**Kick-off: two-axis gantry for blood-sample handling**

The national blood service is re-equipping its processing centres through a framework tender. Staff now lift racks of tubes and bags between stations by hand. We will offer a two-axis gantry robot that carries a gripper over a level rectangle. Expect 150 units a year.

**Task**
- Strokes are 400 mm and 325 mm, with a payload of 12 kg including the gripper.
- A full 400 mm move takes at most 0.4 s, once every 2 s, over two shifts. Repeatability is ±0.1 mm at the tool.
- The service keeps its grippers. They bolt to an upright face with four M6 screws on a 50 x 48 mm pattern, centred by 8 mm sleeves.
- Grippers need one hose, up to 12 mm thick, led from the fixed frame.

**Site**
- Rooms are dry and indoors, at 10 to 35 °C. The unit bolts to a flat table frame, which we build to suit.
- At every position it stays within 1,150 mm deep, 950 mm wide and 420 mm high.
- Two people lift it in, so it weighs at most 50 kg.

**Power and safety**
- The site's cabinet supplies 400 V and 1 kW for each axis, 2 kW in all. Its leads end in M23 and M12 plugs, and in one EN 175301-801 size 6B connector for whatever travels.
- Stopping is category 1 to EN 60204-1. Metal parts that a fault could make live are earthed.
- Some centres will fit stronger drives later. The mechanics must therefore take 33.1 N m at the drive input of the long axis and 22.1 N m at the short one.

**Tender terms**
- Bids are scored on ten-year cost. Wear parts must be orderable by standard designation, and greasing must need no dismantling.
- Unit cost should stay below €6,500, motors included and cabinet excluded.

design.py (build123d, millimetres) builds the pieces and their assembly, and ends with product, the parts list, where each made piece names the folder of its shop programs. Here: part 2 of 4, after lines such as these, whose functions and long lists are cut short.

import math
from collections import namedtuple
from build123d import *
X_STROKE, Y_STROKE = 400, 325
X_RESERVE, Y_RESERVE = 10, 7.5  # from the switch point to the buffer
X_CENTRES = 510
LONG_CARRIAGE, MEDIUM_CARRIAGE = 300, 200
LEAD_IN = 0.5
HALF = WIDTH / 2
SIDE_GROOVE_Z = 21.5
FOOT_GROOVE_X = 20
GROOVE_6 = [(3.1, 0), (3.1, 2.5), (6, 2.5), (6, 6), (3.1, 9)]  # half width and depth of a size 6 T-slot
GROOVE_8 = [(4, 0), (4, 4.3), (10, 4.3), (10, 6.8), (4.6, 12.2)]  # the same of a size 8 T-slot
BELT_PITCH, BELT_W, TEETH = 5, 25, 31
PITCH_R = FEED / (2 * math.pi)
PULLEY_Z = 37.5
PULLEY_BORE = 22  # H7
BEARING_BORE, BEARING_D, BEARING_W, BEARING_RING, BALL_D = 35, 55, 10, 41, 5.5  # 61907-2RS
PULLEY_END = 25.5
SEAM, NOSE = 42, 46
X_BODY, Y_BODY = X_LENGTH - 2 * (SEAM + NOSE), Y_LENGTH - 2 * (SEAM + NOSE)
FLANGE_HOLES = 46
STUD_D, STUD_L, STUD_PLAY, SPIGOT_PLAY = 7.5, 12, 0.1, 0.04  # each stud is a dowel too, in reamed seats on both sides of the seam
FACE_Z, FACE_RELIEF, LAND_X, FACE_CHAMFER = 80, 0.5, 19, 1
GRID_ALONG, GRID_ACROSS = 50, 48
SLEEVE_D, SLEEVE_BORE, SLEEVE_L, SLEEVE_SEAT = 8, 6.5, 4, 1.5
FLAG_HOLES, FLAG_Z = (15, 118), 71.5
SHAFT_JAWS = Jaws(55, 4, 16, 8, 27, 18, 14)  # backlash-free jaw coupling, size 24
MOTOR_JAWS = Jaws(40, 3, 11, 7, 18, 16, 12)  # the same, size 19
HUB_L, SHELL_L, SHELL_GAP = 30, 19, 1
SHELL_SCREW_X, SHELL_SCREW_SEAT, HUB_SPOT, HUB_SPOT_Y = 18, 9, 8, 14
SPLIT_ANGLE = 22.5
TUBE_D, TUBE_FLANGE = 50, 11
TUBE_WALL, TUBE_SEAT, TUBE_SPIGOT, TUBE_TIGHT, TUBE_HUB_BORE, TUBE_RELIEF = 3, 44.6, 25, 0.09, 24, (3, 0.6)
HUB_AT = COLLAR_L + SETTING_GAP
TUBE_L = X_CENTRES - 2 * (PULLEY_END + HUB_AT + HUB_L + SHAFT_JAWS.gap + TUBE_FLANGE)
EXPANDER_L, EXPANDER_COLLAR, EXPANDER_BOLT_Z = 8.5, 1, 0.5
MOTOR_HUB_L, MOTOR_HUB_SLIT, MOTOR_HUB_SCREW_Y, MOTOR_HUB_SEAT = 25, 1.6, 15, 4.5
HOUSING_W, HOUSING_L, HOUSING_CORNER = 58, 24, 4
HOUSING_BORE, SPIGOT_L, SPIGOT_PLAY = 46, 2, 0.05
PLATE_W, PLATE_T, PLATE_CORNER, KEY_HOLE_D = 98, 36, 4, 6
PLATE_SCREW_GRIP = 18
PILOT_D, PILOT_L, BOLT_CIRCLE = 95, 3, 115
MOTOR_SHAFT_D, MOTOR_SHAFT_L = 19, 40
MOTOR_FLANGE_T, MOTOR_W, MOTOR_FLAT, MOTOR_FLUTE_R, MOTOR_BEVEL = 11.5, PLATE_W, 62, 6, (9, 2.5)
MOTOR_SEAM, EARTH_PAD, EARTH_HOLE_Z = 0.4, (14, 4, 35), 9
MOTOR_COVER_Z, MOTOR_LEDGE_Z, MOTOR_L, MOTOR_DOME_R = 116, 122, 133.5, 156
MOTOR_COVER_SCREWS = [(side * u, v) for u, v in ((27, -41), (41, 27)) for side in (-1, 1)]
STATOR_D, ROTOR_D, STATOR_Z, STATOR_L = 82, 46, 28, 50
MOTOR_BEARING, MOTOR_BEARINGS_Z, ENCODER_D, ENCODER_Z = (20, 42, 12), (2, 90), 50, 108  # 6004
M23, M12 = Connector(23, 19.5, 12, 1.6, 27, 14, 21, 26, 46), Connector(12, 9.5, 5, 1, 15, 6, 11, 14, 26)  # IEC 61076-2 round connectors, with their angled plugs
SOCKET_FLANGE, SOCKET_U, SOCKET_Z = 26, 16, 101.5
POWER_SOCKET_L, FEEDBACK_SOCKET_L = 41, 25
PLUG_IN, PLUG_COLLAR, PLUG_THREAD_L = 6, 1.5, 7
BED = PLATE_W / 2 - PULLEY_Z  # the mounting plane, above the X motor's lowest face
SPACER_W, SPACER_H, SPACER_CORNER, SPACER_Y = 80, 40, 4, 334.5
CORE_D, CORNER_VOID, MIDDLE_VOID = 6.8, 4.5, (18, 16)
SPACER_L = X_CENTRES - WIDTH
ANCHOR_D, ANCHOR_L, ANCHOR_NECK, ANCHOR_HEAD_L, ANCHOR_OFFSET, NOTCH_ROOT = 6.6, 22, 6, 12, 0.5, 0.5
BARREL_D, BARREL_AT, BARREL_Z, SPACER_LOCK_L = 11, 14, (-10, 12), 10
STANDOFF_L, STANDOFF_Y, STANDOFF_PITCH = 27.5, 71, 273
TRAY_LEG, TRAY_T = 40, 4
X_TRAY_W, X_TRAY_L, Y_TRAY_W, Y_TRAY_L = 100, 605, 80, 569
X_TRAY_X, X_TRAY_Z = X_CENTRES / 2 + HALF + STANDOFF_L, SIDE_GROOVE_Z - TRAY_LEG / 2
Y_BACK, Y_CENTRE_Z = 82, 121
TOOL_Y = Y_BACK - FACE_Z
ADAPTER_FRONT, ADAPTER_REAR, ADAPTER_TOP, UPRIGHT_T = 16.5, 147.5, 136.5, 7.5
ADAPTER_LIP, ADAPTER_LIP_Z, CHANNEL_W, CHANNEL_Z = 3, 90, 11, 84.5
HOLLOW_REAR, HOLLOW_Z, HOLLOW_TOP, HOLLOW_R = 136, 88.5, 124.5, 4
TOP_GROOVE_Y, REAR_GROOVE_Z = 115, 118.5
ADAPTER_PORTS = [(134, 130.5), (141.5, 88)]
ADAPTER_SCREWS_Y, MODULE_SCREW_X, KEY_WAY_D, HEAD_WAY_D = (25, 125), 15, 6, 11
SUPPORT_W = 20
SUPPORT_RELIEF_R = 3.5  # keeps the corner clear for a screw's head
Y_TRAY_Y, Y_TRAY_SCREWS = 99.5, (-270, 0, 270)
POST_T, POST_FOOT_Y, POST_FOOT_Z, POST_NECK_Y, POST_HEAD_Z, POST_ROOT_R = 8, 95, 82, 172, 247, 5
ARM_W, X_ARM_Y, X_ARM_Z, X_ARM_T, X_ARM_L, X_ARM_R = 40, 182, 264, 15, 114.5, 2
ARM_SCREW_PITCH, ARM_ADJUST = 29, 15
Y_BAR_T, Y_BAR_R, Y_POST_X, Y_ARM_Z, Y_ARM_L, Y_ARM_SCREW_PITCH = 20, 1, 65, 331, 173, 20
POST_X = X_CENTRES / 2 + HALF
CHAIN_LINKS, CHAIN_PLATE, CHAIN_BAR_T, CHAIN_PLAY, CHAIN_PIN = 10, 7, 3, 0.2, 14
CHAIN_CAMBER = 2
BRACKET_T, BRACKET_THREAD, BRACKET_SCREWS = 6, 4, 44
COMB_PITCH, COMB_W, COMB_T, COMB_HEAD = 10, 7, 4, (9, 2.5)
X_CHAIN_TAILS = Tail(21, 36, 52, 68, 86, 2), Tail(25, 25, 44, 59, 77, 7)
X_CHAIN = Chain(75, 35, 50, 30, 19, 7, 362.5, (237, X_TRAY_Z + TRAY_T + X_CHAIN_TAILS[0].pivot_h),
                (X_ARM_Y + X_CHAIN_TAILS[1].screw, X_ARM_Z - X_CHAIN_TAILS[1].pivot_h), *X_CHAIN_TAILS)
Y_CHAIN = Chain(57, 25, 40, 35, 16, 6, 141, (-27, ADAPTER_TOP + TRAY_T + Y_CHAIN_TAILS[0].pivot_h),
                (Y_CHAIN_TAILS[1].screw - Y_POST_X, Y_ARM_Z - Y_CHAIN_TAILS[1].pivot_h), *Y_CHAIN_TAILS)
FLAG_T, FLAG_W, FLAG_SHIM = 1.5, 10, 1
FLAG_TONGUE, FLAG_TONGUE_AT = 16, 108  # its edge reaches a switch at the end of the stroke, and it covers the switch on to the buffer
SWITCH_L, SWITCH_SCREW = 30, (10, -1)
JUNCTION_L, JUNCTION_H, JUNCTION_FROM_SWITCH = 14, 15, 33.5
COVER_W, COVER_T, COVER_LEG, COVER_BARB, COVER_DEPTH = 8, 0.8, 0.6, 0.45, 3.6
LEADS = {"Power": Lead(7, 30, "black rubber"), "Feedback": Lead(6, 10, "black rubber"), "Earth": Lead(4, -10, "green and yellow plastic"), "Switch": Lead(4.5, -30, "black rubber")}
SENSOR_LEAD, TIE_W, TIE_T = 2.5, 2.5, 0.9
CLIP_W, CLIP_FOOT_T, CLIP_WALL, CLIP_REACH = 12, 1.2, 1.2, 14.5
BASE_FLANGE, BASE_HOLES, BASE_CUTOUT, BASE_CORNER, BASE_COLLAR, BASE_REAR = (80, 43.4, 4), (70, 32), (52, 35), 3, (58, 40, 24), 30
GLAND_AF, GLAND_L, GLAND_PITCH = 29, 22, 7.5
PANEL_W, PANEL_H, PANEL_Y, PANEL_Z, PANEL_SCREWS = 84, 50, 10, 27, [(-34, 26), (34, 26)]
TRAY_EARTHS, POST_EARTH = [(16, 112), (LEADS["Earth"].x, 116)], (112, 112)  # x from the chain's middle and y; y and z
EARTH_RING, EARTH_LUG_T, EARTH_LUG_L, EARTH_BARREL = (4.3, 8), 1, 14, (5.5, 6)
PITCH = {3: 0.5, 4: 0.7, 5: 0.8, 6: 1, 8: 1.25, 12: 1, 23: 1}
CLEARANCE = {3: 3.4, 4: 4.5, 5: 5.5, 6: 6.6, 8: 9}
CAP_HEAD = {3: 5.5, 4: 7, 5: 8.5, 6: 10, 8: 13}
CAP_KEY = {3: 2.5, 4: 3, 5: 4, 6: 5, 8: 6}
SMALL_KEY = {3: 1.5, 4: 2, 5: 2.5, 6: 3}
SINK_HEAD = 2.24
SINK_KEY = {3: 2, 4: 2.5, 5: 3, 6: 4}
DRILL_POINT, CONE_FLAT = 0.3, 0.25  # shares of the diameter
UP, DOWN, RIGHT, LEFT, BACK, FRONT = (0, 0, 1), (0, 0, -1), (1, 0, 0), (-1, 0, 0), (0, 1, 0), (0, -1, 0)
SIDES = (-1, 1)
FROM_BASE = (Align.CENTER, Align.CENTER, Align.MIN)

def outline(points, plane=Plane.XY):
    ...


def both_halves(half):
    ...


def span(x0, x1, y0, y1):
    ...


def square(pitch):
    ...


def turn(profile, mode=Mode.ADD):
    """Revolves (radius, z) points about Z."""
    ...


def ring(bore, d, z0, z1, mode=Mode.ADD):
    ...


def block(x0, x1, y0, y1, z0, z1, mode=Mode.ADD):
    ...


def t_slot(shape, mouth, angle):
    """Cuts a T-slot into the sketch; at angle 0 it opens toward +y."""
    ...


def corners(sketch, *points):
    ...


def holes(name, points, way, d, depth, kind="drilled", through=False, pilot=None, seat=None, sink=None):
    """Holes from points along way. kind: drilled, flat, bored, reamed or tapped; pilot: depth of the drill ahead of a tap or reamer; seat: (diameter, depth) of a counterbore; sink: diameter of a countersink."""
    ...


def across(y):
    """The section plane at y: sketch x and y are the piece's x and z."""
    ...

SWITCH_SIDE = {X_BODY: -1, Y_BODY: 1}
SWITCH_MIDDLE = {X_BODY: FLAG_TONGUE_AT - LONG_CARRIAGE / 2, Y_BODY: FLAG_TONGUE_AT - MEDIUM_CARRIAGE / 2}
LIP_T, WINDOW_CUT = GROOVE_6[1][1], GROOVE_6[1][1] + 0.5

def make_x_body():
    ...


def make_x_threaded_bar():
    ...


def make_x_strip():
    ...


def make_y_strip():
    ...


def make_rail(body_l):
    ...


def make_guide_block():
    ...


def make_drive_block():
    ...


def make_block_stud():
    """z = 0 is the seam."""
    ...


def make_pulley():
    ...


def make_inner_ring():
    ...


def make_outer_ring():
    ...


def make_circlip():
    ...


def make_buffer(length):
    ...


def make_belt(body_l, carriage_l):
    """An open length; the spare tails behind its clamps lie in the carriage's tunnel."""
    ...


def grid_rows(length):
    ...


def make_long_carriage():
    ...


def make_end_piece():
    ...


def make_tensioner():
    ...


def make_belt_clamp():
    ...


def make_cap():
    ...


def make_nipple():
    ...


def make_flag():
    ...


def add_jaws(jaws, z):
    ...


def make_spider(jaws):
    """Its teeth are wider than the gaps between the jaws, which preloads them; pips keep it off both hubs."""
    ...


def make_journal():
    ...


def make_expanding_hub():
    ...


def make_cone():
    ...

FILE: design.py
def make_clamp_hub():
    d, screws = SHAFT_JAWS.d, [side * SHELL_SCREW_X for side in SIDES]
    with BuildPart() as hub:
        ring(PULLEY_BORE, d, 0, HUB_L)
        add_jaws(SHAFT_JAWS, HUB_L)
        block(-d, d, -d, SHELL_GAP / 2, 0, SHELL_L + SHELL_GAP / 2, Mode.SUBTRACT)
        holes("shell threads", [(x, d / 2, SHELL_L / 2) for x in screws], FRONT, 6, (d - SHELL_GAP) / 2, "tapped", through=True, seat=(HUB_SPOT, d / 2 - HUB_SPOT_Y))
    return hub.part


def make_half_shell():
    d = SHAFT_JAWS.d
    with BuildPart() as shell:
        ring(PULLEY_BORE, d, 0, SHELL_L)
        block(-d, d, -SHELL_GAP / 2, d, 0, SHELL_L, Mode.SUBTRACT)
        holes("screws", [(side * SHELL_SCREW_X, -d / 2, SHELL_L / 2) for side in SIDES], BACK, CLEARANCE[6], d / 2, through=True, seat=(11, d / 2 - SHELL_SCREW_SEAT))
    return shell.part


TUBE_SPIGOT_R, TUBE_HUB_L = (TUBE_SEAT + TUBE_TIGHT) / 2, TUBE_FLANGE + TUBE_SPIGOT
TUBE_HUB_OUTSIDE = [(TUBE_SPIGOT_R - 1, -TUBE_HUB_L), (TUBE_SPIGOT_R, 1 - TUBE_HUB_L), (TUBE_SPIGOT_R, -TUBE_FLANGE), (SHAFT_JAWS.d / 2 - 1, -TUBE_FLANGE), (SHAFT_JAWS.d / 2, 1 - TUBE_FLANGE), (SHAFT_JAWS.d / 2, 0)]


def make_tube_hub():
    with BuildPart() as hub:
        turn([(TUBE_HUB_BORE / 2, -TUBE_HUB_L), *TUBE_HUB_OUTSIDE, (TUBE_HUB_BORE / 2, 0)])  # the spigot is knurled
        ring(2 * (TUBE_SPIGOT_R - TUBE_RELIEF[1]), TUBE_D, -TUBE_FLANGE - TUBE_RELIEF[0], -TUBE_FLANGE, Mode.SUBTRACT)
        add_jaws(SHAFT_JAWS, 0)
    return hub.part


def make_shaft_tube():
    with BuildPart() as tube:
        ring(TUBE_D - 2 * TUBE_WALL, TUBE_D, -TUBE_L / 2, TUBE_L / 2)
        for end in SIDES:  # bored seats of the hubs
            turn([(r, end * (TUBE_L / 2 - depth)) for r, depth in ((0, 0), (TUBE_SEAT / 2 + LEAD_IN, 0), (TUBE_SEAT / 2, LEAD_IN), (TUBE_SEAT / 2, TUBE_SPIGOT + 1), (0, TUBE_SPIGOT + 1))], Mode.SUBTRACT)
    return tube.part


def make_motor_hub():
    r, bore, z = MOTOR_JAWS.d / 2, MOTOR_SHAFT_D / 2, -MOTOR_HUB_L / 2
    with BuildPart() as hub:
        turn([(bore, 0), (bore, LEAD_IN - MOTOR_HUB_L), (bore + LEAD_IN, -MOTOR_HUB_L), (r, -MOTOR_HUB_L), (r, 0)])
        add_jaws(MOTOR_JAWS, 0)
        block(-MOTOR_HUB_SLIT / 2, MOTOR_HUB_SLIT / 2, 0, r, -MOTOR_HUB_L, 0, Mode.SUBTRACT)
        holes("clamp screw", [(r, MOTOR_HUB_SCREW_Y, z)], LEFT, CLEARANCE[5], r, through=True, seat=(9, r - MOTOR_HUB_SEAT))
        holes("clamp thread", [(0, MOTOR_HUB_SCREW_Y, z)], LEFT, 5, r - 3, "tapped", through=True)
    return hub.part


# ================================================================ motor mount and motor
def cut_square(width, corner):
    with BuildSketch(mode=Mode.PRIVATE) as section:
        Rectangle(width, width)
        chamfer(section.vertices(), corner)
    return section.sketch


MOTOR_BOLTS = square(BOLT_CIRCLE / math.sqrt(2))
SPIGOT_D = BEARING_D - SPIGOT_PLAY


def make_coupling_housing():
    with BuildPart() as housing:
        extrude(cut_square(HOUSING_W, HOUSING_CORNER), HOUSING_L)
        r, low, high = SPIGOT_D / 2, -SPIGOT_L, HOUSING_L + SPIGOT_L
        turn([(0, low), (r - LEAD_IN, low), (r, low + LEAD_IN), (r, high - LEAD_IN), (r - LEAD_IN, high), (0, high)])
        ring(0, HOUSING_BORE, low, high, Mode.SUBTRACT)
        holes("screws", [(x, y, HOUSING_L) for x, y in square(FLANGE_HOLES)], DOWN, CLEARANCE[5], HOUSING_L, through=True)
    return housing.part


PILOT_DEPTH, SPIGOT_DEPTH = PILOT_L + 0.5, SPIGOT_L + 0.5
KEY_HOLE_Z = PULLEY_END + EXPANDER_L + MOTOR_JAWS.gap + MOTOR_HUB_L / 2 - HALF - HOUSING_L


def make_motor_plate():
    with BuildPart() as plate:
        extrude(cut_square(PLATE_W, PLATE_CORNER), PLATE_T)
        low, high, floor = BEARING_D / 2, PILOT_D / 2, PLATE_T - PILOT_DEPTH
        turn([(0, 0), (low + LEAD_IN, 0), (low, LEAD_IN), (low, SPIGOT_DEPTH), (HOUSING_BORE / 2, SPIGOT_DEPTH), (HOUSING_BORE / 2, floor), (high, floor),
              (high, PLATE_T - LEAD_IN), (high + LEAD_IN, PLATE_T), (0, PLATE_T)], Mode.SUBTRACT)
        holes("housing screws", [(x, y, floor) for x, y in square(FLANGE_HOLES)], DOWN, CLEARANCE[5], floor, through=True, seat=(10, floor - PLATE_SCREW_GRIP))
        holes("motor threads", [(x, y, PLATE_T) for x, y in MOTOR_BOLTS], DOWN, 8, 16, "tapped")
        holes("key hole", [(-PLATE_W / 2, MOTOR_HUB_SCREW_Y, KEY_HOLE_Z)], RIGHT, KEY_HOLE_D, PLATE_W / 2 - 12, through=True)
    return plate.part


def motor_section():
    """A cross with fluted corners; all its faces but the sockets' are bevelled."""
    w, flat, (long, short) = MOTOR_W / 2, MOTOR_FLAT / 2, MOTOR_BEVEL
    side = [(w - short, -flat), (w, long - flat), (w, flat - long), (w - short, flat)]
    with BuildSketch(mode=Mode.PRIVATE) as section:
        add(outline(both_halves([(flat, -w), (flat, -flat), *side, (flat, flat), (flat, w - short), (flat - long, w)])))
        fillet(corners(section, *square(MOTOR_FLAT)), MOTOR_FLUTE_R)
        fillet(corners(section, (flat, -w), (-flat, -w)), 1)
    return section.sketch


def make_motor_housing():
    _, seat, seat_w = MOTOR_BEARING
    with BuildPart() as housing:
        with BuildSketch():
            RectangleRounded(PLATE_W, PLATE_W, 5)
        extrude(amount=MOTOR_FLANGE_T)
        extrude(motor_section(), MOTOR_COVER_Z)
        ring(0, PILOT_D - SPIGOT_PLAY, -PILOT_L, 0)
        front, rear = MOTOR_BEARINGS_Z
        turn([(0, -PILOT_L), (12, -PILOT_L), (12, front), (seat / 2, front), (seat / 2, front + seat_w + 2), (STATOR_D / 2, front + seat_w + 2), (STATOR_D / 2, rear), (seat / 2, rear),
              (seat / 2, rear + seat_w), (12, rear + seat_w), (12, ENCODER_Z - 3), (ENCODER_D / 2 + 8, ENCODER_Z - 3), (ENCODER_D / 2 + 8, MOTOR_COVER_Z), (0, MOTOR_COVER_Z)], Mode.SUBTRACT)
        holes("flange", [(x, y, MOTOR_FLANGE_T) for x, y in MOTOR_BOLTS], DOWN, CLEARANCE[8], MOTOR_FLANGE_T, through=True)
        pad_w, pad_from, pad_to = EARTH_PAD
        with BuildSketch(across(-MOTOR_W / 2)):
            with Locations((0, (pad_from + pad_to) / 2)):
                RectangleRounded(pad_w, pad_to - pad_from, 4)
        extrude(amount=-0.4, mode=Mode.SUBTRACT)
        holes("earth", [(0, -MOTOR_W / 2, EARTH_HOLE_Z)], BACK, 4, 6)
        block(-SOCKET_U - 6, SOCKET_U + 6, 3 - MOTOR_W / 2, -seat / 2 - 2, rear - 2, ENCODER_Z + 4, Mode.SUBTRACT)  # terminal room
        holes("leads", [(side * SOCKET_U, -MOTOR_W / 2, SOCKET_Z) for side in SIDES], BACK, 10, 4, through=True)
    return housing.part


def make_motor_cover():
    with BuildPart() as cover:
        extrude(Plane.XY.offset(MOTOR_COVER_Z) * motor_section(), MOTOR_L - MOTOR_COVER_Z + 1)
        chamfer(cover.edges().group_by(Axis.Z)[0], MOTOR_SEAM)
        with Locations((0, 0, MOTOR_L - MOTOR_DOME_R)):
            Sphere(MOTOR_DOME_R, rotation=(0, 90, 0), mode=Mode.INTERSECT)
        with BuildSketch(Plane.XY.offset(MOTOR_LEDGE_Z)):
            with Locations(*[(u + math.copysign(7, u), v + math.copysign(7, v)) for u, v in MOTOR_COVER_SCREWS]):
                RectangleRounded(24, 24, 5)
        extrude(amount=MOTOR_L - MOTOR_LEDGE_Z, mode=Mode.SUBTRACT)
        ring(0, ENCODER_D + 16, MOTOR_COVER_Z, MOTOR_L - 7, Mode.SUBTRACT)
        holes("screws", [(u, v, MOTOR_LEDGE_Z) for u, v in MOTOR_COVER_SCREWS], DOWN, 4, 3)
    return cover.part


def make_stator():
    with BuildPart() as stator:
        ring(ROTOR_D + 1, STATOR_D, STATOR_Z, STATOR_Z + STATOR_L)
        ring(ROTOR_D + 6, STATOR_D - 8, STATOR_Z - 10, STATOR_Z + STATOR_L + 10)  # winding heads
    return stator.part


def make_rotor():
    journal, _, seat_w = MOTOR_BEARING
    front, rear = MOTOR_BEARINGS_Z
    r = MOTOR_SHAFT_D / 2
    with BuildPart() as rotor:
        turn([(0, -MOTOR_SHAFT_L), (r - 1, -MOTOR_SHAFT_L), (r, 1 - MOTOR_SHAFT_L), (r, 0), (0, 0)])
        ring(0, journal - 0.06, 0, rear + seat_w)
        ring(0, journal + 5, front + seat_w + 0.05, rear - 0.05)
        ring(0, ROTOR_D, STATOR_Z, STATOR_Z + STATOR_L)  # magnets
        ring(0, 8, rear, ENCODER_Z + 2)
        ring(0, ENCODER_D - 14, ENCODER_Z, ENCODER_Z + 2)  # code disc
    return rotor.part


def make_motor_bearing():
    with BuildPart() as bearing:
        ring(MOTOR_BEARING[0], MOTOR_BEARING[1], 0, MOTOR_BEARING[2])
    return bearing.part


def make_encoder():
    with BuildPart() as encoder:
        ring(ENCODER_D - 6, ENCODER_D, ENCODER_Z - 3, ENCODER_Z + 4)
        ring(0, ENCODER_D, ENCODER_Z + 4, ENCODER_Z + 5.6)  # board
        block(-6, 6, -6, 6, ENCODER_Z + 5.6, ENCODER_Z + 7)
        block(-8, 8, -20, -13, ENCODER_Z + 5.6, ENCODER_Z + 11)
    return encoder.part


def socket_mouth(connector, top, pins):
    """The keyed mouth with its pins."""
    floor, r = top - PLUG_IN - 6, connector.mouth / 2
    ring(0, connector.mouth, floor, top, Mode.SUBTRACT)
    with Locations((0, 0, floor)):
        for circle, count in ((connector.pin_circle, min(pins, 9)), (connector.pin_circle / 3, pins - 9)):
            if count > 0:
                with PolarLocations(circle / 2, count, 45):
                    Cylinder(connector.pin_d / 2, 6, align=FROM_BASE)
    block(-0.9, 0.9, r - 0.9, r + 0.5, floor, top - 1)


def make_socket(length, pins):
    screws = [(x, y, 3) for x, y in square(SOCKET_FLANGE - 6.2)]
    with BuildPart() as socket:
        with BuildSketch():
            RectangleRounded(SOCKET_FLANGE, SOCKET_FLANGE, 2.5)
        extrude(amount=3)
        with Locations(*screws):
            Cylinder(2.2, 2.2, align=FROM_BASE)
        holes("screw heads", [(x, y, z + 2.2) for x, y, z in screws], DOWN, 2, 1.2, "flat")
        ring(0, M23.d, 0, length)
        ring(M23.d - 1.2, M23.d, length - PLUG_THREAD_L - 4, length - PLUG_THREAD_L - 2.5, Mode.SUBTRACT)
        if length > FEEDBACK_SOCKET_L:
            ring(0, M23.d + 1.5, 0, length - 17)
            with Locations((0, 0, 6)), PolarLocations(M23.d / 2, 4, 45):  # ribs
                Box(3, 4, length - 19, align=FROM_BASE)
        socket_mouth(M23, length, pins)
    return socket.part


def make_plug(connector):
    """An angled plug: z = 0 is its socket's rim, and its lead leaves toward -y."""
    r, body = connector.mouth / 2 - 0.05, connector.body_d / 2
    outlet = Plane((0, 0, connector.elbow), x_dir=RIGHT, z_dir=FRONT)
    with BuildPart(outlet, mode=Mode.PRIVATE) as elbow:
        Box(connector.body_d + 1, connector.body_d + 1, connector.body_d + 1)
        fillet(elbow.edges(), 0.2 * connector.body_d)
    with BuildPart() as plug:
        collar, neck = connector.d / 2 - 0.3, body - 1.5
        turn([(0, -PLUG_IN), (r, -PLUG_IN), (r, 0), (collar, 0), (collar, PLUG_COLLAR), (neck, PLUG_COLLAR), (neck, connector.nut_l + 0.5), (body, connector.nut_l + 0.5), (body, connector.elbow), (0, connector.elbow)])
        block(-1, 1, r - 1, r + 1, -PLUG_IN, 0, Mode.SUBTRACT)
        add(elbow.part)
        with Locations(outlet):
            Cylinder(body - 0.5, 0.7 * connector.outlet, align=FROM_BASE)
            Cylinder(0.6 * body, connector.outlet, align=FROM_BASE)
        with BuildSketch(outlet.offset(0.7 * connector.outlet)):  # gland nut
            RegularPolygon(0.85 * body, 6, major_radius=False)
        extrude(amount=0.2 * connector.outlet)
    return plug.part


def make_plug_nut(connector):
    with BuildPart() as nut:
        ring(connector.d, connector.nut_d, -PLUG_THREAD_L, PLUG_COLLAR)
        ring(connector.body_d - 2.8, connector.nut_d, PLUG_COLLAR, connector.nut_l)
    return nut.part


# ================================================================ frame
def slotted_section(width):
    """40 grid profile with size 8 slots."""
    cores = [(k + 0.5) * SPACER_H - width / 2 for k in range(width // SPACER_H)]
    with BuildSketch(mode=Mode.PRIVATE) as section:
        RectangleRounded(width, SPACER_H, SPACER_CORNER)
        for side in SIDES:
            t_slot(GROOVE_8, (side * width / 2, 0), -side * 90)
            for x in cores:
                t_slot(GROOVE_8, (x, side * SPACER_H / 2), 90 - side * 90)
        with Locations(*[(x, 0) for x in cores]):
            Circle(CORE_D / 2, mode=Mode.SUBTRACT)
        with GridLocations(width - 10, SPACER_H - 10, 2, 2):
            RectangleRounded(CORNER_VOID, CORNER_VOID, 1, mode=Mode.SUBTRACT)
        if len(cores) > 1:
            RectangleRounded(*MIDDLE_VOID, 3, mode=Mode.SUBTRACT)
            RectangleRounded(MIDDLE_VOID[0] - 6, SPACER_H - 8, 2, mode=Mode.SUBTRACT)
    return section.sketch


SPACER_CORES = [side * SPACER_H / 2 for side in SIDES]


def make_spacer():
    with BuildPart() as spacer:
        extrude(Plane.YZ * slotted_section(SPACER_W), SPACER_L / 2, both=True)
        holes("barrel seats", [(end * (SPACER_L / 2 - BARREL_AT), y, -SPACER_H / 2) for end in SIDES for y in SPACER_CORES], UP, BARREL_D, SPACER_H / 2 + BARREL_Z[1], "flat")
    return spacer.part


def make_stand_off():
    with BuildPart() as part:
        extrude(Plane.YZ * slotted_section(SPACER_H), STANDOFF_L)
    return part.part


STANDOFFS = [STANDOFF_Y + k * STANDOFF_PITCH for k in (-1, 0, 1)]
BRACKET_HOLES = [side * BRACKET_SCREWS / 2 for side in SIDES]


def angle_section(width, leg=TRAY_LEG):
    return [(0, 0), (width, 0), (width, TRAY_T), (TRAY_T, TRAY_T), (TRAY_T, leg), (0, leg)]


def make_x_tray():
    """About its heel, with the middle stand-off at y = 0."""
    middle = X_CHAIN.side - X_TRAY_X
    with BuildPart() as tray:
        extrude(outline(angle_section(X_TRAY_W), Plane.XZ), X_TRAY_L / 2, both=True)
        holes("stand-off screws", [(TRAY_T, y - STANDOFF_Y, TRAY_LEG / 2) for y in STANDOFFS], LEFT, CLEARANCE[6], TRAY_T, through=True, sink=6 * SINK_HEAD)
        holes("chain threads", [(middle + x, X_CHAIN.fixed[0] - X_CHAIN.fixed_tail.screw - STANDOFF_Y, TRAY_T) for x in BRACKET_HOLES], DOWN, BRACKET_THREAD, TRAY_T, "tapped", through=True)
        holes("panel threads", [(middle + x, PANEL_Y + y - STANDOFF_Y, TRAY_T) for x, y in PANEL_SCREWS], DOWN, 4, TRAY_T, "tapped", through=True)
        holes("earth threads", [(middle + x, y - STANDOFF_Y, TRAY_T) for x, y in TRAY_EARTHS], DOWN, 4, TRAY_T, "tapped", through=True)
    return tray.part


BASE_SCREWS = [(a * BASE_HOLES[0] / 2, b * BASE_HOLES[1] / 2) for a in SIDES for b in SIDES]


def panel_cutout():
    with BuildSketch(Plane.XZ, mode=Mode.PRIVATE) as cutout:
        with Locations((0, PANEL_Z)):
            RectangleRounded(*BASE_CUTOUT, BASE_CORNER)
    return cutout.sketch


def make_socket_panel():
    """Carries the connector of the Y axis; about the middle of its heel"""
    with BuildPart() as panel:
        extrude(outline(angle_section(TRAY_LEG, PANEL_H), Plane.YZ), PANEL_W / 2, both=True)
        extrude(panel_cutout(), TRAY_T, dir=BACK, mode=Mode.SUBTRACT)
        holes("screws", [(x, y, TRAY_T) for x, y in PANEL_SCREWS], DOWN, CLEARANCE[4], TRAY_T, through=True)
        holes("socket threads", [(x, 0, PANEL_Z + z) for x, z in BASE_SCREWS], BACK, 4, TRAY_T, "tapped", through=True)
    return panel.part


# ================================================================ bridge and chain carriers
def make_y_tray():
    with BuildPart() as tray:
        extrude(outline(angle_section(Y_TRAY_W), Plane.YZ), Y_TRAY_L / 2, both=True)
        holes("screws", [(x, TOP_GROOVE_Y - Y_TRAY_Y, TRAY_T) for x in Y_TRAY_SCREWS], DOWN, CLEARANCE[5], TRAY_T, through=True, sink=5 * SINK_HEAD)
        holes("chain threads", [(Y_CHAIN.fixed_tail.screw - Y_CHAIN.fixed[0], Y_CHAIN.side - Y_TRAY_Y + y, TRAY_T) for y in BRACKET_HOLES], DOWN, BRACKET_THREAD, TRAY_T, "tapped", through=True)
    return tray.part


UPRIGHT_Y = Y_BACK + UPRIGHT_T
MODULE_SCREWS_Z = [Y_CENTRE_Z + side * FOOT_GROOVE_X for side in SIDES]
ADAPTER_BOX = [(ADAPTER_REAR, FACE_Z), (ADAPTER_REAR, ADAPTER_TOP), (UPRIGHT_Y, ADAPTER_TOP), (UPRIGHT_Y, Y_CENTRE_Z + HALF), (Y_BACK, Y_CENTRE_Z + HALF)]


def adapter_hollow():
    with BuildSketch(mode=Mode.PRIVATE) as hollow:
        add(outline(span(UPRIGHT_Y, HOLLOW_REAR, HOLLOW_Z, HOLLOW_TOP)))
        fillet(hollow.vertices(), HOLLOW_R)
    return hollow.sketch


def adapter_section(stock=0):
    """stock: what the extrusion carries on its sole for milling."""
    channel, seat = ADAPTER_FRONT + ADAPTER_LIP, Y_CENTRE_Z - HALF
    with BuildSketch(mode=Mode.PRIVATE) as section:
        add(outline([(ADAPTER_FRONT, FACE_Z - stock), (ADAPTER_REAR, FACE_Z - stock), *ADAPTER_BOX[1:], (Y_BACK, seat), (channel + CHANNEL_W, seat), (channel + CHANNEL_W, CHANNEL_Z),
                     (channel, CHANNEL_Z), (channel, ADAPTER_LIP_Z), (ADAPTER_FRONT, ADAPTER_LIP_Z)]))
        fillet(corners(section, (ADAPTER_FRONT, ADAPTER_LIP_Z), (channel, ADAPTER_LIP_Z)), 1)
        add(adapter_hollow(), mode=Mode.SUBTRACT)
        t_slot(GROOVE_6, (TOP_GROOVE_Y, ADAPTER_TOP), 0)
        t_slot(GROOVE_6, (ADAPTER_REAR, REAR_GROOVE_Z), -90)
        with Locations(*ADAPTER_PORTS):
            Circle((6 - PITCH[6]) / 2, mode=Mode.SUBTRACT)
    return section.sketch


def module_screw_holes(places):
    holes("module screws", [(x, Y_BACK, z) for x in places for z in MODULE_SCREWS_Z], BACK, CLEARANCE[5], UPRIGHT_T, through=True)
    holes("screw ways", [(x, ADAPTER_REAR, MODULE_SCREWS_Z[0]) for x in places], FRONT, HEAD_WAY_D, ADAPTER_REAR - HOLLOW_REAR, through=True)


def make_adapter_angle():
    rows = [side * GRID_ACROSS / 2 for side in SIDES]
    with BuildPart() as adapter:
        extrude(Plane.YZ * adapter_section(), HALF, both=True)
        holes("carriage screws", [(x, y, FACE_Z) for x in rows for y in ADAPTER_SCREWS_Y], UP, CLEARANCE[6], HOLLOW_Z - FACE_Z, through=True)
        holes("sleeve seats", [(x, ADAPTER_SCREWS_Y[1], FACE_Z) for x in rows], UP, SLEEVE_D, SLEEVE_L - SLEEVE_SEAT + 0.2, "bored")
        holes("key ways", [(x, ADAPTER_SCREWS_Y[1], ADAPTER_TOP) for x in rows], DOWN, KEY_WAY_D, ADAPTER_TOP - HOLLOW_TOP, through=True)
        module_screw_holes([side * MODULE_SCREW_X for side in SIDES])
        holes("post threads", [(HALF, y, z) for y, z in ADAPTER_PORTS], LEFT, 6, 14, "tapped", through=True)
    return adapter.part


def support_outline():
    with BuildSketch(mode=Mode.PRIVATE) as section:
        add(outline([(Y_BACK, FACE_Z), *ADAPTER_BOX]))
        with Locations((UPRIGHT_Y + SUPPORT_RELIEF_R, ADAPTER_TOP)):
            Circle(SUPPORT_RELIEF_R, mode=Mode.SUBTRACT)
    return section.sketch


def make_tray_support():
    with BuildPart() as support:
        extrude(Plane.YZ * support_outline(), SUPPORT_W / 2, both=True)
        extrude(Plane.YZ * adapter_hollow(), SUPPORT_W / 2, both=True, mode=Mode.SUBTRACT)
        module_screw_holes([0])
        holes("tray thread", [(0, TOP_GROOVE_Y, ADAPTER_TOP)], DOWN, 5, ADAPTER_TOP - HOLLOW_TOP, "tapped", through=True)
    return support.part


ARM_SCREWS = [(X_ARM_Y + side * ARM_SCREW_PITCH / 2, X_ARM_Z + X_ARM_T / 2) for side in SIDES]


def x_post_outline():
    front, rear, top = X_ARM_Y - ARM_W / 2, X_ARM_Y + ARM_W / 2, X_ARM_Z + X_ARM_T
    with BuildSketch(mode=Mode.PRIVATE) as flat:
        add(outline([(POST_FOOT_Y, POST_FOOT_Z), (rear, POST_FOOT_Z), (rear, top), (front, top), (front, POST_HEAD_Z), (POST_NECK_Y, POST_HEAD_Z), (POST_NECK_Y, ADAPTER_TOP), (POST_FOOT_Y, ADAPTER_TOP)]))
        fillet(corners(flat, (POST_NECK_Y, POST_HEAD_Z), (POST_NECK_Y, ADAPTER_TOP)), POST_ROOT_R)
    return flat.sketch


def make_x_post():
    with BuildPart() as post:
        extrude(x_post_outline(), POST_T)
        with BuildSketch():
            with Locations(*[(y, z - ARM_ADJUST / 2) for y, z in ARM_SCREWS]):
                SlotCenterToCenter(ARM_ADJUST, CLEARANCE[5], rotation=90)
        extrude(amount=POST_T, mode=Mode.SUBTRACT)
        holes("adapter screws", [(y, z, POST_T) for y, z in ADAPTER_PORTS], DOWN, CLEARANCE[6], POST_T, through=True)
        holes("earth thread", [(*POST_EARTH, POST_T)], DOWN, 4, POST_T, "tapped", through=True)
    return post.part


def make_x_arm():
    with BuildPart() as arm:
        with BuildSketch(Plane.YZ):
            RectangleRounded(ARM_W, X_ARM_T, X_ARM_R)
        extrude(amount=X_ARM_L)
        holes("post threads", [(0, y - X_ARM_Y, 0) for y, _ in ARM_SCREWS], RIGHT, 5, 13, "tapped")
        holes("chain threads", [(X_CHAIN.side - POST_X - POST_T + x, 0, -X_ARM_T / 2) for x in BRACKET_HOLES], UP, BRACKET_THREAD, 8.5, "tapped")
    return arm.part

Y_POST_FOOT, Y_POST_TOP, Y_POST_SEAT = Y_CENTRE_Z - HALF, Y_ARM_Z + Y_BAR_T, (11, 6.5)
Y_POST_SCREWS = [(grid_rows(MEDIUM_CARRIAGE)[-1], Y_CENTRE_Z + side * GRID_ACROSS / 2) for side in SIDES]
Y_ARM_SCREWS = [(Y_POST_X + side * Y_ARM_SCREW_PITCH / 2, Y_ARM_Z + Y_BAR_T / 2) for side in SIDES]


def make_y_post():
    with BuildPart() as post:
        with BuildSketch():
            RectangleRounded(ARM_W, Y_BAR_T, Y_BAR_R, align=(Align.CENTER, Align.MAX))
        extrude(amount=Y_POST_TOP - Y_POST_FOOT)
        holes("carriage screws", [(x - Y_POST_X, -Y_BAR_T, z - Y_POST_FOOT) for x, z in Y_POST_SCREWS], BACK, CLEARANCE[6], Y_BAR_T, through=True, seat=(10.5, Y_POST_SEAT[1]))
        holes("arm screws", [(x - Y_POST_X, -Y_BAR_T, z - Y_POST_FOOT) for x, z in Y_ARM_SCREWS], BACK, CLEARANCE[6], Y_BAR_T, through=True, seat=(10.5, Y_POST_SEAT[1]))
        holes("sleeve seats", [(x - Y_POST_X, 0, z - Y_POST_FOOT) for x, z in Y_POST_SCREWS], FRONT, SLEEVE_D, SLEEVE_L - SLEEVE_SEAT + 0.2, "bored")
    return post.part


def make_y_arm():
    with BuildPart() as arm:
        with BuildSketch(across(Y_ARM_L)):
            RectangleRounded(ARM_W, Y_BAR_T, Y_BAR_R, align=(Align.CENTER, Align.MIN))
        extrude(amount=Y_ARM_L)
        holes("post threads", [(x - Y_POST_X, 0, Y_BAR_T / 2) for x, _ in Y_ARM_SCREWS], BACK, 6, 13.5, "tapped")
        holes("chain threads", [(0, Y_CHAIN.side - TOOL_Y + y, 0) for y in BRACKET_HOLES], UP, BRACKET_THREAD, 8.5, "tapped")
    return arm.part


# ================================================================ energy chains: a link runs along +y, and +z is the inside of the bend
def chain_sizes(chain):
    """Half height, radius of the pivot discs, relief of the stop faces, and x of the inner and outer leaf of a side plate."""
    high, leaf = chain.inner_h / 2 + CHAIN_BAR_T, (CHAIN_PLATE - CHAIN_PLAY) / 2
    inner, outer = chain.inner_w / 2, chain.inner_w / 2 + CHAIN_PLATE
    return high, high - 1, high * math.tan(math.radians(chain.stop / 2)) + CHAIN_PLAY / 2, (inner, inner + leaf), (outer - leaf, outer)


def leaf(points, x, disc=None, clear=None, r=0, mode=Mode.ADD):
    """One leaf of both side plates, with its disc about one pivot and room for the neighbour's about the other."""
    with BuildSketch(mode=Mode.PRIVATE) as shape:
        if points:
            add(outline(points))
        if disc is not None:
            with Locations((disc, 0)):
                Circle(r)
        if clear is not None:
            with Locations((clear, 0)):
                Circle(r + CHAIN_PLAY, mode=Mode.SUBTRACT)
    for start in (x[0], -x[1]):
        extrude(Plane.YZ.offset(start) * shape.sketch, x[1] - x[0], dir=RIGHT, mode=mode)


def chain_pin(inner, outer):
    leaf(None, (inner[1], outer[1] - 1), disc=0, r=CHAIN_PIN / 2)


def chain_eye(outer, at):
    leaf(None, (outer[0], outer[1] - 1 + CHAIN_PLAY), disc=at, r=(CHAIN_PIN + CHAIN_PLAY) / 2, mode=Mode.SUBTRACT)


def make_chain_link(chain):
    high, r, relief, inner, outer = chain_sizes(chain)
    p, gap = chain.pitch, CHAIN_PLAY / 2
    plate = [(gap, -high), (p - gap, -high), (p - gap, 0), (p - relief, high), (relief, high), (gap, 0)]
    with BuildPart() as link:
        leaf(plate, inner, disc=0, clear=p, r=r)
        leaf(plate, outer, disc=p, clear=0, r=r)
        leaf(span(r + 1, p - r - 1, -high, high), (inner[0], outer[1]))
        chain_pin(inner, outer)
        chain_eye(outer, p)
        leaf(span(p / 2 - high / 4, p / 2 + high / 4, -high / 4, high / 4), (outer[1] - 0.8, outer[1]), mode=Mode.SUBTRACT)
        leaf(None, (outer[1] - 0.6, outer[1]), disc=r, r=high / 5, mode=Mode.SUBTRACT)  # the stop tongue's mark in the seam
        for side in SIDES:  # crossbars, and the slots beside the opening one's clips
            block(-inner[0], inner[0], (p - chain.bar_w) / 2, (p + chain.bar_w) / 2, side * (high - CHAIN_BAR_T / 2) - CHAIN_BAR_T / 2, side * (high - CHAIN_BAR_T / 2) + CHAIN_BAR_T / 2)
            leaf(span(p / 2 + side * 5 - 0.7, p / 2 + side * 5 + 0.7, high - 2, high), (inner[0] + 1, outer[1]), mode=Mode.SUBTRACT)
    return link.part


def make_chain_bracket(chain, tail):
    """A pivoting bracket: its pivot is the origin and its tail points to -y. The fixed bracket has the eyes, the moving one the pins."""
    high, r, _, inner, outer = chain_sizes(chain)
    floor, gap, eyes = -tail.pivot_h, CHAIN_PLAY / 2, tail is chain.fixed_tail
    cheek = [(-r - 3, 4), (-tail.cheek, floor + 18), (-tail.cheek, floor)]
    with BuildPart() as bracket:
        leaf([(-r - 1, floor), (-r - 1, -high), (-gap - high * math.tan(math.radians(CHAIN_CAMBER)), -high), (-gap, 0), (-gap, 4), *cheek], outer if eyes else inner, disc=0, r=r)
        leaf([(-r - 1, floor), (-r - 1, 4), *cheek], (inner[0], outer[1]))
        if eyes:
            chain_eye(outer, 0)
            leaf(None, outer, disc=0, r=CHAIN_PIN / 3, mode=Mode.SUBTRACT)
        else:
            chain_pin(inner, outer)
        block(-inner[0], inner[0], -tail.base, 19 - tail.screw, floor, floor + BRACKET_T)
        comb = floor + tail.comb_z
        block(-inner[0], inner[0], -tail.base, 6 - tail.base, floor, comb + COMB_T)
        with BuildSketch(Plane.XY.offset(comb)):
            with GridLocations(COMB_PITCH, 0, chain.comb, 1):
                add(outline(both_halves([(COMB_HEAD[0] / 2, -tail.tip), (COMB_HEAD[0] / 2, 1 - tail.tip), (COMB_W / 2, COMB_HEAD[1] - tail.tip), (COMB_W / 2, -tail.base)])))
        extrude(amount=COMB_T)
        holes("screws", [(x, -tail.screw, floor + BRACKET_T) for x in BRACKET_HOLES], DOWN, CLEARANCE[BRACKET_THREAD], BRACKET_T, through=True, sink=BRACKET_THREAD * SINK_HEAD)
        slide = inner[0] - 6.5 - BRACKET_SCREWS / 2
        if eyes and slide > 0:  # a wide bracket's holes are countersunk slots
            sink, bore = BRACKET_THREAD * SINK_HEAD / 2, CLEARANCE[BRACKET_THREAD] / 2
            ends = [(side * (BRACKET_SCREWS / 2 + slide), -tail.screw, floor + BRACKET_T) for side in SIDES]
            holes("slot ends", ends, DOWN, 2 * bore, BRACKET_T, through=True, sink=2 * sink)
            for side, end in zip(SIDES, ends):
                extrude(outline(both_halves([(bore, -BRACKET_T), (bore, bore - sink), (sink, 0)]), Plane(end, x_dir=BACK, z_dir=RIGHT)), slide, dir=(-side, 0, 0), mode=Mode.SUBTRACT)
        holes("spare", [(side * (inner[0] - 9), 7 - tail.base, comb + COMB_T) for side in SIDES], DOWN, 5.5 if eyes else 4.5, tail.comb_z + COMB_T, through=True, sink=11 if eyes else None)
    return bracket.part


def chain_pivots(chain, travel=0):
    """The pivots from the fixed to the moving bracket, on a lower run, a bend and an upper run that rise by the camber.
    When the lower run is used up, the bend starts in the fixed bracket and the upper run tilts, so that no pivot passes its stop."""
    fixed, camber, first = Vector(chain.fixed), math.radians(CHAIN_CAMBER), -chain.pitch / 2
    moving = Vector(chain.moving) + Vector(travel, 0) - fixed

    def solve(too_far, low, high):
        for _ in range(30):
            low, high = (low, (low + high) / 2) if too_far((low + high) / 2) else ((low + high) / 2, high)
        return low

    def laid(run, r):
        points, last = [(0, 0)], math.pi + camber + min(run - first, 0) / (4 * chain.pitch)
        for k in range(CHAIN_LINKS):
            heading = min(max(((k + 0.5) * chain.pitch - max(run, first)) / r, camber), last)
            points.append((points[-1][0] + chain.pitch * math.cos(heading), points[-1][1] + chain.pitch * math.sin(heading)))
        return points

    def pivots(run):
        return laid(run, solve(lambda r: laid(run, r)[-1][1] > moving.Y, chain.pitch, 0.7 * moving.Y))

    level = pivots(solve(lambda run: pivots(run)[-1][0] > moving.X, -2 * chain.pitch, CHAIN_LINKS * chain.pitch / 2))
    return [tuple(fixed + Vector(pivot))[:2] for pivot in level]


def chain_headings(chain, travel=0):
    pivots = chain_pivots(chain, travel)
    return [math.degrees(math.atan2(b[1] - a[1], b[0] - a[0])) % 360 for a, b in zip(pivots, pivots[1:])]


def chain_bends(chain, travel=0):
    headings = chain_headings(chain, travel)
    return [b - a for a, b in zip([0] + headings, headings)]


# ================================================================ small bought parts
def hex_socket(key, top, depth):
    with BuildSketch(Plane.XY.offset(top), mode=Mode.PRIVATE) as socket:
        RegularPolygon(key / 2, 6, major_radius=False)
    extrude(socket.sketch, depth, dir=DOWN, mode=Mode.SUBTRACT)


def shank(d, length):
    tip = min(0.12 * d, 0.6)
    return [(0, -length), (d / 2 - tip, -length), (d / 2, tip - length)]


def make_cap_screw(d, length):
    with BuildPart() as screw:
        turn(shank(d, length) + [(d / 2, 0), (CAP_HEAD[d] / 2, 0), (CAP_HEAD[d] / 2, 0.9 * d), (CAP_HEAD[d] / 2 - 0.1 * d, d), (0, d)])
        hex_socket(CAP_KEY[d], d, 0.55 * d)
    return screw.part


def make_sunk_screw(d, length):
    with BuildPart() as screw:
        turn(shank(d, length) + [(d / 2, d * (1 - SINK_HEAD) / 2), (d * SINK_HEAD / 2, 0), (0, 0)])
        hex_socket(SINK_KEY[d], 0, 0.44 * d)
    return screw.part


def make_set_screw(d, length):
    with BuildPart() as screw:
        turn(shank(d, length) + [(d / 2, 0), (0, 0)])
        hex_socket(SMALL_KEY[d], 0, 0.45 * d)
    return screw.part


def cone_l(d):
    return d * (1 - CONE_FLAT) / 2


def make_pointed_screw(d, length):
    with BuildPart() as screw:
        turn([(0, -length), (d * CONE_FLAT / 2, -length), (d / 2, cone_l(d) - length), (d / 2, 0), (0, 0)])
        hex_socket(SMALL_KEY[d], 0, 0.45 * d)
    return screw.part


def make_ring(bore, d, length):
    with BuildPart() as part:
        ring(bore, d, 0, length)
    return part.part


NUT_TOP, NUT_BOTTOM = -GROOVE_6[1][1], -8.3


def make_t_nut(d):
    """17 long, for a size 6 slot; z = 0 is the profile's face."""
    with BuildPart() as nut:
        extrude(outline(both_halves([(3.5, NUT_BOTTOM), (5.6, -6), (5.6, NUT_TOP)]), Plane.YZ), 17 / 2, both=True)
        ring(0, d, NUT_BOTTOM, NUT_TOP, Mode.SUBTRACT)
    return nut.part


SLOT_FOOT = both_halves([(5.6, -5.5), (5.6, NUT_TOP), (3, NUT_TOP), (3, 0)])
SPACER_LOCK_TIP = NOTCH_ROOT + ANCHOR_OFFSET + 6 * CONE_FLAT / 2  # above the anchor's axis


def make_anchor():
    """For a size 6 slot; z = 0 is the profile's face, and the notch faces +y."""
    r = ANCHOR_D / 2
    with BuildPart() as anchor:
        extrude(outline(both_halves(SLOT_FOOT[:2]), Plane.YZ), ANCHOR_HEAD_L / 2, both=True)
        turn([(0, NUT_TOP), (ANCHOR_NECK / 2, NUT_TOP), (ANCHOR_NECK / 2, 0.5), (r, 1), (r, ANCHOR_L - 1.5), (r - 1, ANCHOR_L), (0, ANCHOR_L)])
        with Locations(Plane((0, NOTCH_ROOT, BARREL_AT - ANCHOR_OFFSET), z_dir=BACK)):
            Cone(0.2, r + 0.2, r, align=FROM_BASE, mode=Mode.SUBTRACT)
    return anchor.part


def make_barrel():
    """z = 0 is the anchor's axis, which lies along x."""
    with BuildPart() as barrel:
        ring(0, BARREL_D - 0.1, *BARREL_Z)
        holes("anchor", [(-BARREL_D / 2, 0, 0)], RIGHT, CORE_D, BARREL_D, through=True)
        holes("thread", [(0, 0, BARREL_Z[1])], DOWN, 6, BARREL_Z[1], "tapped", through=True)
    return barrel.part


def make_slot_cover(length):
    """Snaps into a size 6 slot; z = 0 is the profile's face."""
    out, barb = GROOVE_6[0][0] - 0.05, -LIP_T - 0.05
    with BuildPart() as cover:
        half = [(out - COVER_LEG, -COVER_T / 2), (out - COVER_LEG, -COVER_DEPTH), (out - 0.2, -COVER_DEPTH), (out + COVER_BARB, barb), (out, barb), (out, 0), (COVER_W / 2, 0), (out, COVER_T / 2)]
        extrude(outline(both_halves(half), Plane.YZ), length / 2, both=True)
    return cover.part


def make_switch():
    with BuildPart() as switch:
        extrude(outline(SLOT_FOOT, Plane.YZ), SWITCH_L / 2, both=True)
        holes("lock thread", [(*SWITCH_SCREW, 0)], DOWN, 3, 5.5, "tapped", through=True)
    return switch.part


def make_junction():
    with BuildPart() as junction:
        extrude(outline(SLOT_FOOT, Plane.YZ), JUNCTION_L / 2, both=True)
        block(-JUNCTION_L / 2, JUNCTION_L / 2 + 5, -3, 3, -5.5, 0)
        block(-JUNCTION_L / 2, JUNCTION_L / 2, -7, 7, 0.2, 4)
        ring(0, 6, 0, 1)
        ring(0, M12.d, 1, JUNCTION_H)
        socket_mouth(M12, JUNCTION_H, 4)
        holes("lock thread", [(*SWITCH_SCREW, 0)], DOWN, 3, 5.5, "tapped", through=True)
    return junction.part


def make_base_socket():
    """A feed-through housing with its locking lever, two contact modules and a gland for three leads; z = 0 is the panel's front."""
    (length, width, thick), (collar_l, collar_w, rim) = BASE_FLANGE, BASE_COLLAR
    inside = [size - 1 for size in BASE_CUTOUT]
    with BuildPart() as socket:
        for sizes, height in (((length, width), thick), ((collar_l, collar_w), rim), (inside, -BASE_REAR)):
            with BuildSketch():
                RectangleRounded(*sizes, BASE_CORNER)
            extrude(amount=height)
        with BuildSketch(Plane.XY.offset(-BASE_REAR)):
            RegularPolygon(GLAND_AF / 2, 6, major_radius=False)
        extrude(amount=-0.7 * GLAND_L)
        ring(0, GLAND_AF - 3, -BASE_REAR - GLAND_L, -BASE_REAR)
        with BuildSketch(Plane.XY.offset(rim)):
            RectangleRounded(*inside, BASE_CORNER)
        extrude(amount=8 - rim, mode=Mode.SUBTRACT)
        with Locations((-12, 0, 8)), GridLocations(7, 9, 2, 3):  # power contacts
            Cylinder(1.25, 12, align=FROM_BASE)
        block(3, 18, -15, 15, 8, rim - 2)  # screen of the signal module
        block(4, 17, -14, 14, 8, rim - 2, Mode.SUBTRACT)
        with Locations((10.5, 0, 8)), GridLocations(4, 4, 3, 7):
            Cylinder(0.5, 10, align=FROM_BASE)
        block(-inside[0] / 2, 3 - inside[0] / 2, -3, 3, 8, rim)  # leading earth contact, which keys the plug too
        for side in SIDES:  # locking lever
            extrude(outline([(-4, 11), (4, 11), (collar_w / 2 + 7, rim - 2), (collar_w / 2 + 7, rim + 8), (-4, rim + 8)], Plane.YZ.offset(side * collar_l / 2)), 1.5, dir=(side, 0, 0))
        block(-collar_l / 2, collar_l / 2, collar_w / 2 + 4, collar_w / 2 + 7, rim - 2, rim + 8)
        holes("screws", [(x, y, thick) for x, y in BASE_SCREWS], DOWN, CLEARANCE[4], thick, through=True)
    return socket.part


def clipped(*leads):
    """The heights of leads that lie one on another in a clip."""
    return [CLIP_WALL + sum(leads[:k]) + d / 2 for k, d in enumerate(leads)]


def make_lead_clip(screw, *leads):
    """A lined P-clip: its screw is the z axis, and the leads run along y."""
    with BuildPart() as clip:
        with BuildSketch(Plane.XZ):
            add(outline(span(-CLIP_W / 2, CLIP_REACH, 0, CLIP_FOOT_T)))
            for grown, mode in ((CLIP_WALL, Mode.ADD), (0.1, Mode.SUBTRACT)):
                for d, z in zip(leads, clipped(*leads)):
                    with Locations((CLIP_REACH, z)):
                        Circle(d / 2 + grown, mode=mode)
        extrude(amount=CLIP_W / 2, both=True)
        holes("screw", [(0, 0, CLIP_FOOT_T)], DOWN, screw + 0.4, CLIP_FOOT_T, through=True)
    return clip.part


def make_tie(lead):
    """Round one tooth of a comb and the lead that lies on it; z = 0 is the tooth's face."""
    r = lead / 2
    with BuildPart() as tie:
        with BuildSketch(Plane.XZ):
            for grown, mode in ((TIE_T, Mode.ADD), (0, Mode.SUBTRACT)):
                add(outline(both_halves([(COMB_W / 2 + grown, -COMB_T - grown), (COMB_W / 2 + grown, grown), (r + grown + 0.1, r + grown / 2)])), mode=mode)
                with Locations((0, r)):
                    Circle(r + grown + 0.1, mode=mode)
        extrude(amount=TIE_W / 2, both=True)
        block(-2, 2, -2, 2, lead + TIE_T / 2, lead + 4)
    return tie.part


def make_earth_lug():
    d, length = EARTH_BARREL
    with BuildPart() as lug:
        ring(*EARTH_RING, 0, EARTH_LUG_T)
        block(-d / 2 + 0.5, d / 2 - 0.5, 3, EARTH_LUG_L, 0, EARTH_LUG_T)
        with BuildSketch(across(EARTH_LUG_L)):
            with Locations((0, d / 2 + 0.2)):
                Circle(d / 2)
        extrude(amount=length)
    return lug.part


# ================================================================ places
def frame_at(origin, z_dir, x_dir=None):
    return Plane(origin, x_dir=x_dir, z_dir=z_dir).location


def point(place, *xyz):
    return [round(v, 4) for v in (place * Pos(*xyz)).position]


def way(place, vector):
    return [round(v, 6) for v in (place * Pos(*vector)).position - place.position]


Module = namedtuple("Module", "name at body carriage")
ON_BED = Pos(0, 0, BED)
LEFT_X, RIGHT_X, BRIDGE_Y = MODULES = (
    Module("left module", ON_BED * Pos(-X_CENTRES / 2, 0, 0), X_BODY, LONG_CARRIAGE),
    Module("right module", ON_BED * Pos(X_CENTRES / 2, 0, 0), X_BODY, LONG_CARRIAGE),
    Module("Y module", ON_BED * frame_at((0, Y_BACK, Y_CENTRE_Z), FRONT, DOWN), Y_BODY, MEDIUM_CARRIAGE))
X_MODULES = MODULES[:2]
TURNED = (Location(), Rot(0, 0, 180))
FLIP = Rot(180, 0, 0)


def block_places(module):
    return [module.at * turned * Pos(0, -module.body / 2 - SEAM, PULLEY_Z) for turned in TURNED]


def pulley_place(module, at):
    """With a groove under the belt's first tooth past the return run."""
    phase = (-(module.body / 2 + SEAM) % BELT_PITCH) / PITCH_R
    return at * frame_at((0, 0, 0), RIGHT, (0, -math.sin(phase), -math.cos(phase)))


def groove_place(module, side, y):
    return module.at * frame_at((side * HALF, y, SIDE_GROOVE_Z), (side, 0, 0), BACK)


def flag_place(module, side):
    """The flat's x runs along the carriage; it lies with its shims on the given side."""
    x = HALF + FLAG_SHIM if side > 0 else -HALF - FLAG_SHIM - FLAG_T
    return module.at * frame_at((x, -module.carriage / 2, FLAG_Z), RIGHT, BACK)


def chain_links(chain, at):
    return [at * Pos(0, *pivot) * Rot(heading, 0, 0) for pivot, heading in zip(chain_pivots(chain), chain_headings(chain))]


def chain_ends(chain, at):
    return at * Pos(0, *chain.fixed), at * Pos(0, *chain.moving) * Rot(0, 180, 0)


def bracket_screws(at, tail):
    return [at * Pos(x, -tail.screw, BRACKET_T - tail.pivot_h) for x in BRACKET_HOLES]


def comb_place(end, x, y):
    """On the tooth that carries a lead, at the X chain's fixed end (0) or its moving end (1)."""
    tail = X_CHAIN_TAILS[end]
    return X_ENDS[end] * Pos(-x if end else x, -y, tail.comb_z + COMB_T - tail.pivot_h)


BLOCKS = [at for module in MODULES for at in block_places(module)]
BLOCK_SIDES = [at * frame_at((0, 0, 0), (side, 0, 0), (0, -0.5, -0.866)) for at in BLOCKS for side in SIDES]
CARRIAGE_ENDS = [module.at * turned * Pos(0, -module.carriage / 2, 0) for module in MODULES for turned in TURNED]
X_PULLEY_Y, Y_PULLEY_X = -X_BODY / 2 - SEAM, Y_BODY / 2 + SEAM
SPLIT = (0, math.sin(math.radians(SPLIT_ANGLE)), math.cos(math.radians(SPLIT_ANGLE)))
JOURNALS = [ON_BED * frame_at((side * (X_CENTRES / 2 - PULLEY_END), X_PULLEY_Y, PULLEY_Z), (-side, 0, 0), Vector(SPLIT).cross(Vector(-side, 0, 0))) for side in SIDES]
HUBS = [at * Pos(0, 0, HUB_AT) for at in JOURNALS]
DRIVES = [ON_BED * frame_at((X_CENTRES / 2 + PULLEY_END, X_PULLEY_Y, PULLEY_Z), RIGHT, FRONT), ON_BED * Pos(Y_PULLEY_X, Y_BACK - PULLEY_Z, Y_CENTRE_Z + PULLEY_END)]
COUPLINGS = [at * TURNED[1] for at in DRIVES]
MOTOR_HUBS = [at * Pos(0, 0, EXPANDER_L + MOTOR_JAWS.gap) * FLIP for at in COUPLINGS]
HOUSINGS = [at * Pos(0, 0, HALF - PULLEY_END) for at in DRIVES]
PLATES = [at * Pos(0, 0, HOUSING_L) for at in HOUSINGS]
MOTORS = [at * Pos(0, 0, PLATE_T) for at in PLATES]
POWER_SOCKETS, FEEDBACK_SOCKETS = ([at * frame_at((side * SOCKET_U, -MOTOR_W / 2, SOCKET_Z), FRONT, RIGHT) for at in MOTORS] for side in SIDES)
PLUGS = [POWER_SOCKETS[1] * Pos(0, 0, POWER_SOCKET_L), FEEDBACK_SOCKETS[1] * Pos(0, 0, FEEDBACK_SOCKET_L)]
SPACER_STUDS = [module.at * frame_at((side * HALF, end * SPACER_Y + y, SIDE_GROOVE_Z), (side, 0, 0), (0, side, 0)) for module, side in zip(X_MODULES, (1, -1)) for end in SIDES for y in SPACER_CORES]
SPACER_NUTS = [Pos(*point(at, 0, 0, BARREL_AT)) for at in SPACER_STUDS]
STANDOFF_NUTS = [groove_place(RIGHT_X, 1, y) for y in STANDOFFS]
MODULE_NUTS = [ON_BED * frame_at((x, Y_BACK, z), BACK, RIGHT) for x in [end * X_CENTRES / 2 + side * MODULE_SCREW_X for end in SIDES for side in SIDES] + [0] for z in MODULE_SCREWS_Z]
Y_TRAY_HOLES = [ON_BED * Pos(x, TOP_GROOVE_Y, ADAPTER_TOP) for x in Y_TRAY_SCREWS]
ADAPTER_HOLES = [[module.at * Pos(side * GRID_ACROSS / 2, y, 0) for module in X_MODULES for side in SIDES] for y in ADAPTER_SCREWS_Y]
SENSED = [(module, SWITCH_SIDE[module.body], SWITCH_MIDDLE[module.body], (stroke + FLAG_TONGUE) / 2) for module, stroke in ((RIGHT_X, X_STROKE), (BRIDGE_Y, Y_STROKE))]
SWITCHES = [groove_place(module, side, middle + end * reach) for module, side, middle, reach in SENSED for end in SIDES]
JUNCTIONS = [groove_place(module, side, middle + reach + JUNCTION_FROM_SWITCH) for module, side, middle, reach in SENSED]
COVERS = [(groove_place(module, side, middle), 2 * reach - SWITCH_L - 1) for module, side, middle, reach in SENSED]
SENSOR_PLUG = JUNCTIONS[1] * Pos(0, 0, JUNCTION_H)
FLAG_SCREWS = [module.at * frame_at((side * HALF, y - module.carriage / 2, FLAG_Z), (side, 0, 0)) for module, side, _, _ in SENSED for y in FLAG_HOLES]
X_CHAIN_AT, Y_CHAIN_AT = ON_BED * Pos(X_CHAIN.side, 0, 0), ON_BED * Pos(0, Y_CHAIN.side, 0) * Rot(0, 0, 90)
X_LINKS, Y_LINKS = chain_links(X_CHAIN, X_CHAIN_AT), chain_links(Y_CHAIN, Y_CHAIN_AT)
X_ENDS, Y_ENDS = chain_ends(X_CHAIN, X_CHAIN_AT), chain_ends(Y_CHAIN, Y_CHAIN_AT)
ON_TRAY = ON_BED * Pos(X_CHAIN.side, 0, X_TRAY_Z + TRAY_T)
PANEL = ON_TRAY * Pos(0, PANEL_Y, 0)
BASE_SOCKET = PANEL * frame_at((0, 0, PANEL_Z), FRONT, RIGHT)
TIES = {name: [comb_place(end, lead.x, (X_CHAIN_TAILS[end].base + X_CHAIN_TAILS[end].tip) / 2) for end in (1, 0)] for name, lead in LEADS.items()}
EARTHS = [ON_TRAY * frame_at((*TRAY_EARTHS[0], 0), UP, FRONT), ON_TRAY * Pos(*TRAY_EARTHS[1], 0), ON_BED * frame_at((POST_X + POST_T, *POST_EARTH), RIGHT, BACK)]
LEAD_CLIPS = [MOTORS[1] * Pos(x, y, MOTOR_FLANGE_T) for x, y in MOTOR_BOLTS[1:3]]
SWITCH_CLIP = MOTORS[1] * frame_at((*MOTOR_BOLTS[3], MOTOR_FLANGE_T), UP, BACK)
BEAM_CLIP = ON_BED * frame_at((point(SENSOR_PLUG, 0, 0, 0)[0] - CLIP_REACH, Y_BACK, MODULE_SCREWS_Z[1]), BACK, RIGHT)

if __name__ == "__main__":
    x_body, x_bar, x_rail, x_strip, x_belt = make_x_body(), make_x_threaded_bar(), make_rail(X_BODY), make_x_strip(), make_belt(X_BODY, LONG_CARRIAGE)
    y_strip, guide, long_carriage, end_piece, cap, nipple = make_y_strip(), make_guide_block(), make_long_carriage(), make_end_piece(), make_cap(), make_nipple()
    drive_block, pulley, inner_ring, outer_ring, circlip = make_drive_block(), make_pulley(), make_inner_ring(), make_outer_ring(), make_circlip()
    x_buffer, y_buffer = make_buffer((X_BODY - LONG_CARRIAGE - X_STROKE) / 2 - X_RESERVE), make_buffer((Y_BODY - MEDIUM_CARRIAGE - Y_STROKE) / 2 - Y_RESERVE)
    block_stud, tensioner, belt_clamp, flag = make_block_stud(), make_tensioner(), make_belt_clamp(), make_flag()
    journal, cone, clamp_hub, half_shell, tube_hub, shaft_spider = make_journal(), make_cone(), make_clamp_hub(), make_half_shell(), make_tube_hub(), make_spider(SHAFT_JAWS)
    expanding_hub, motor_spider, motor_hub, housing, plate = make_expanding_hub(), make_spider(MOTOR_JAWS), make_motor_hub(), make_coupling_housing(), make_motor_plate()
    motor_housing, motor_cover, stator, rotor, motor_bearing, encoder = make_motor_housing(), make_motor_cover(), make_stator(), make_rotor(), make_motor_bearing(), make_encoder()
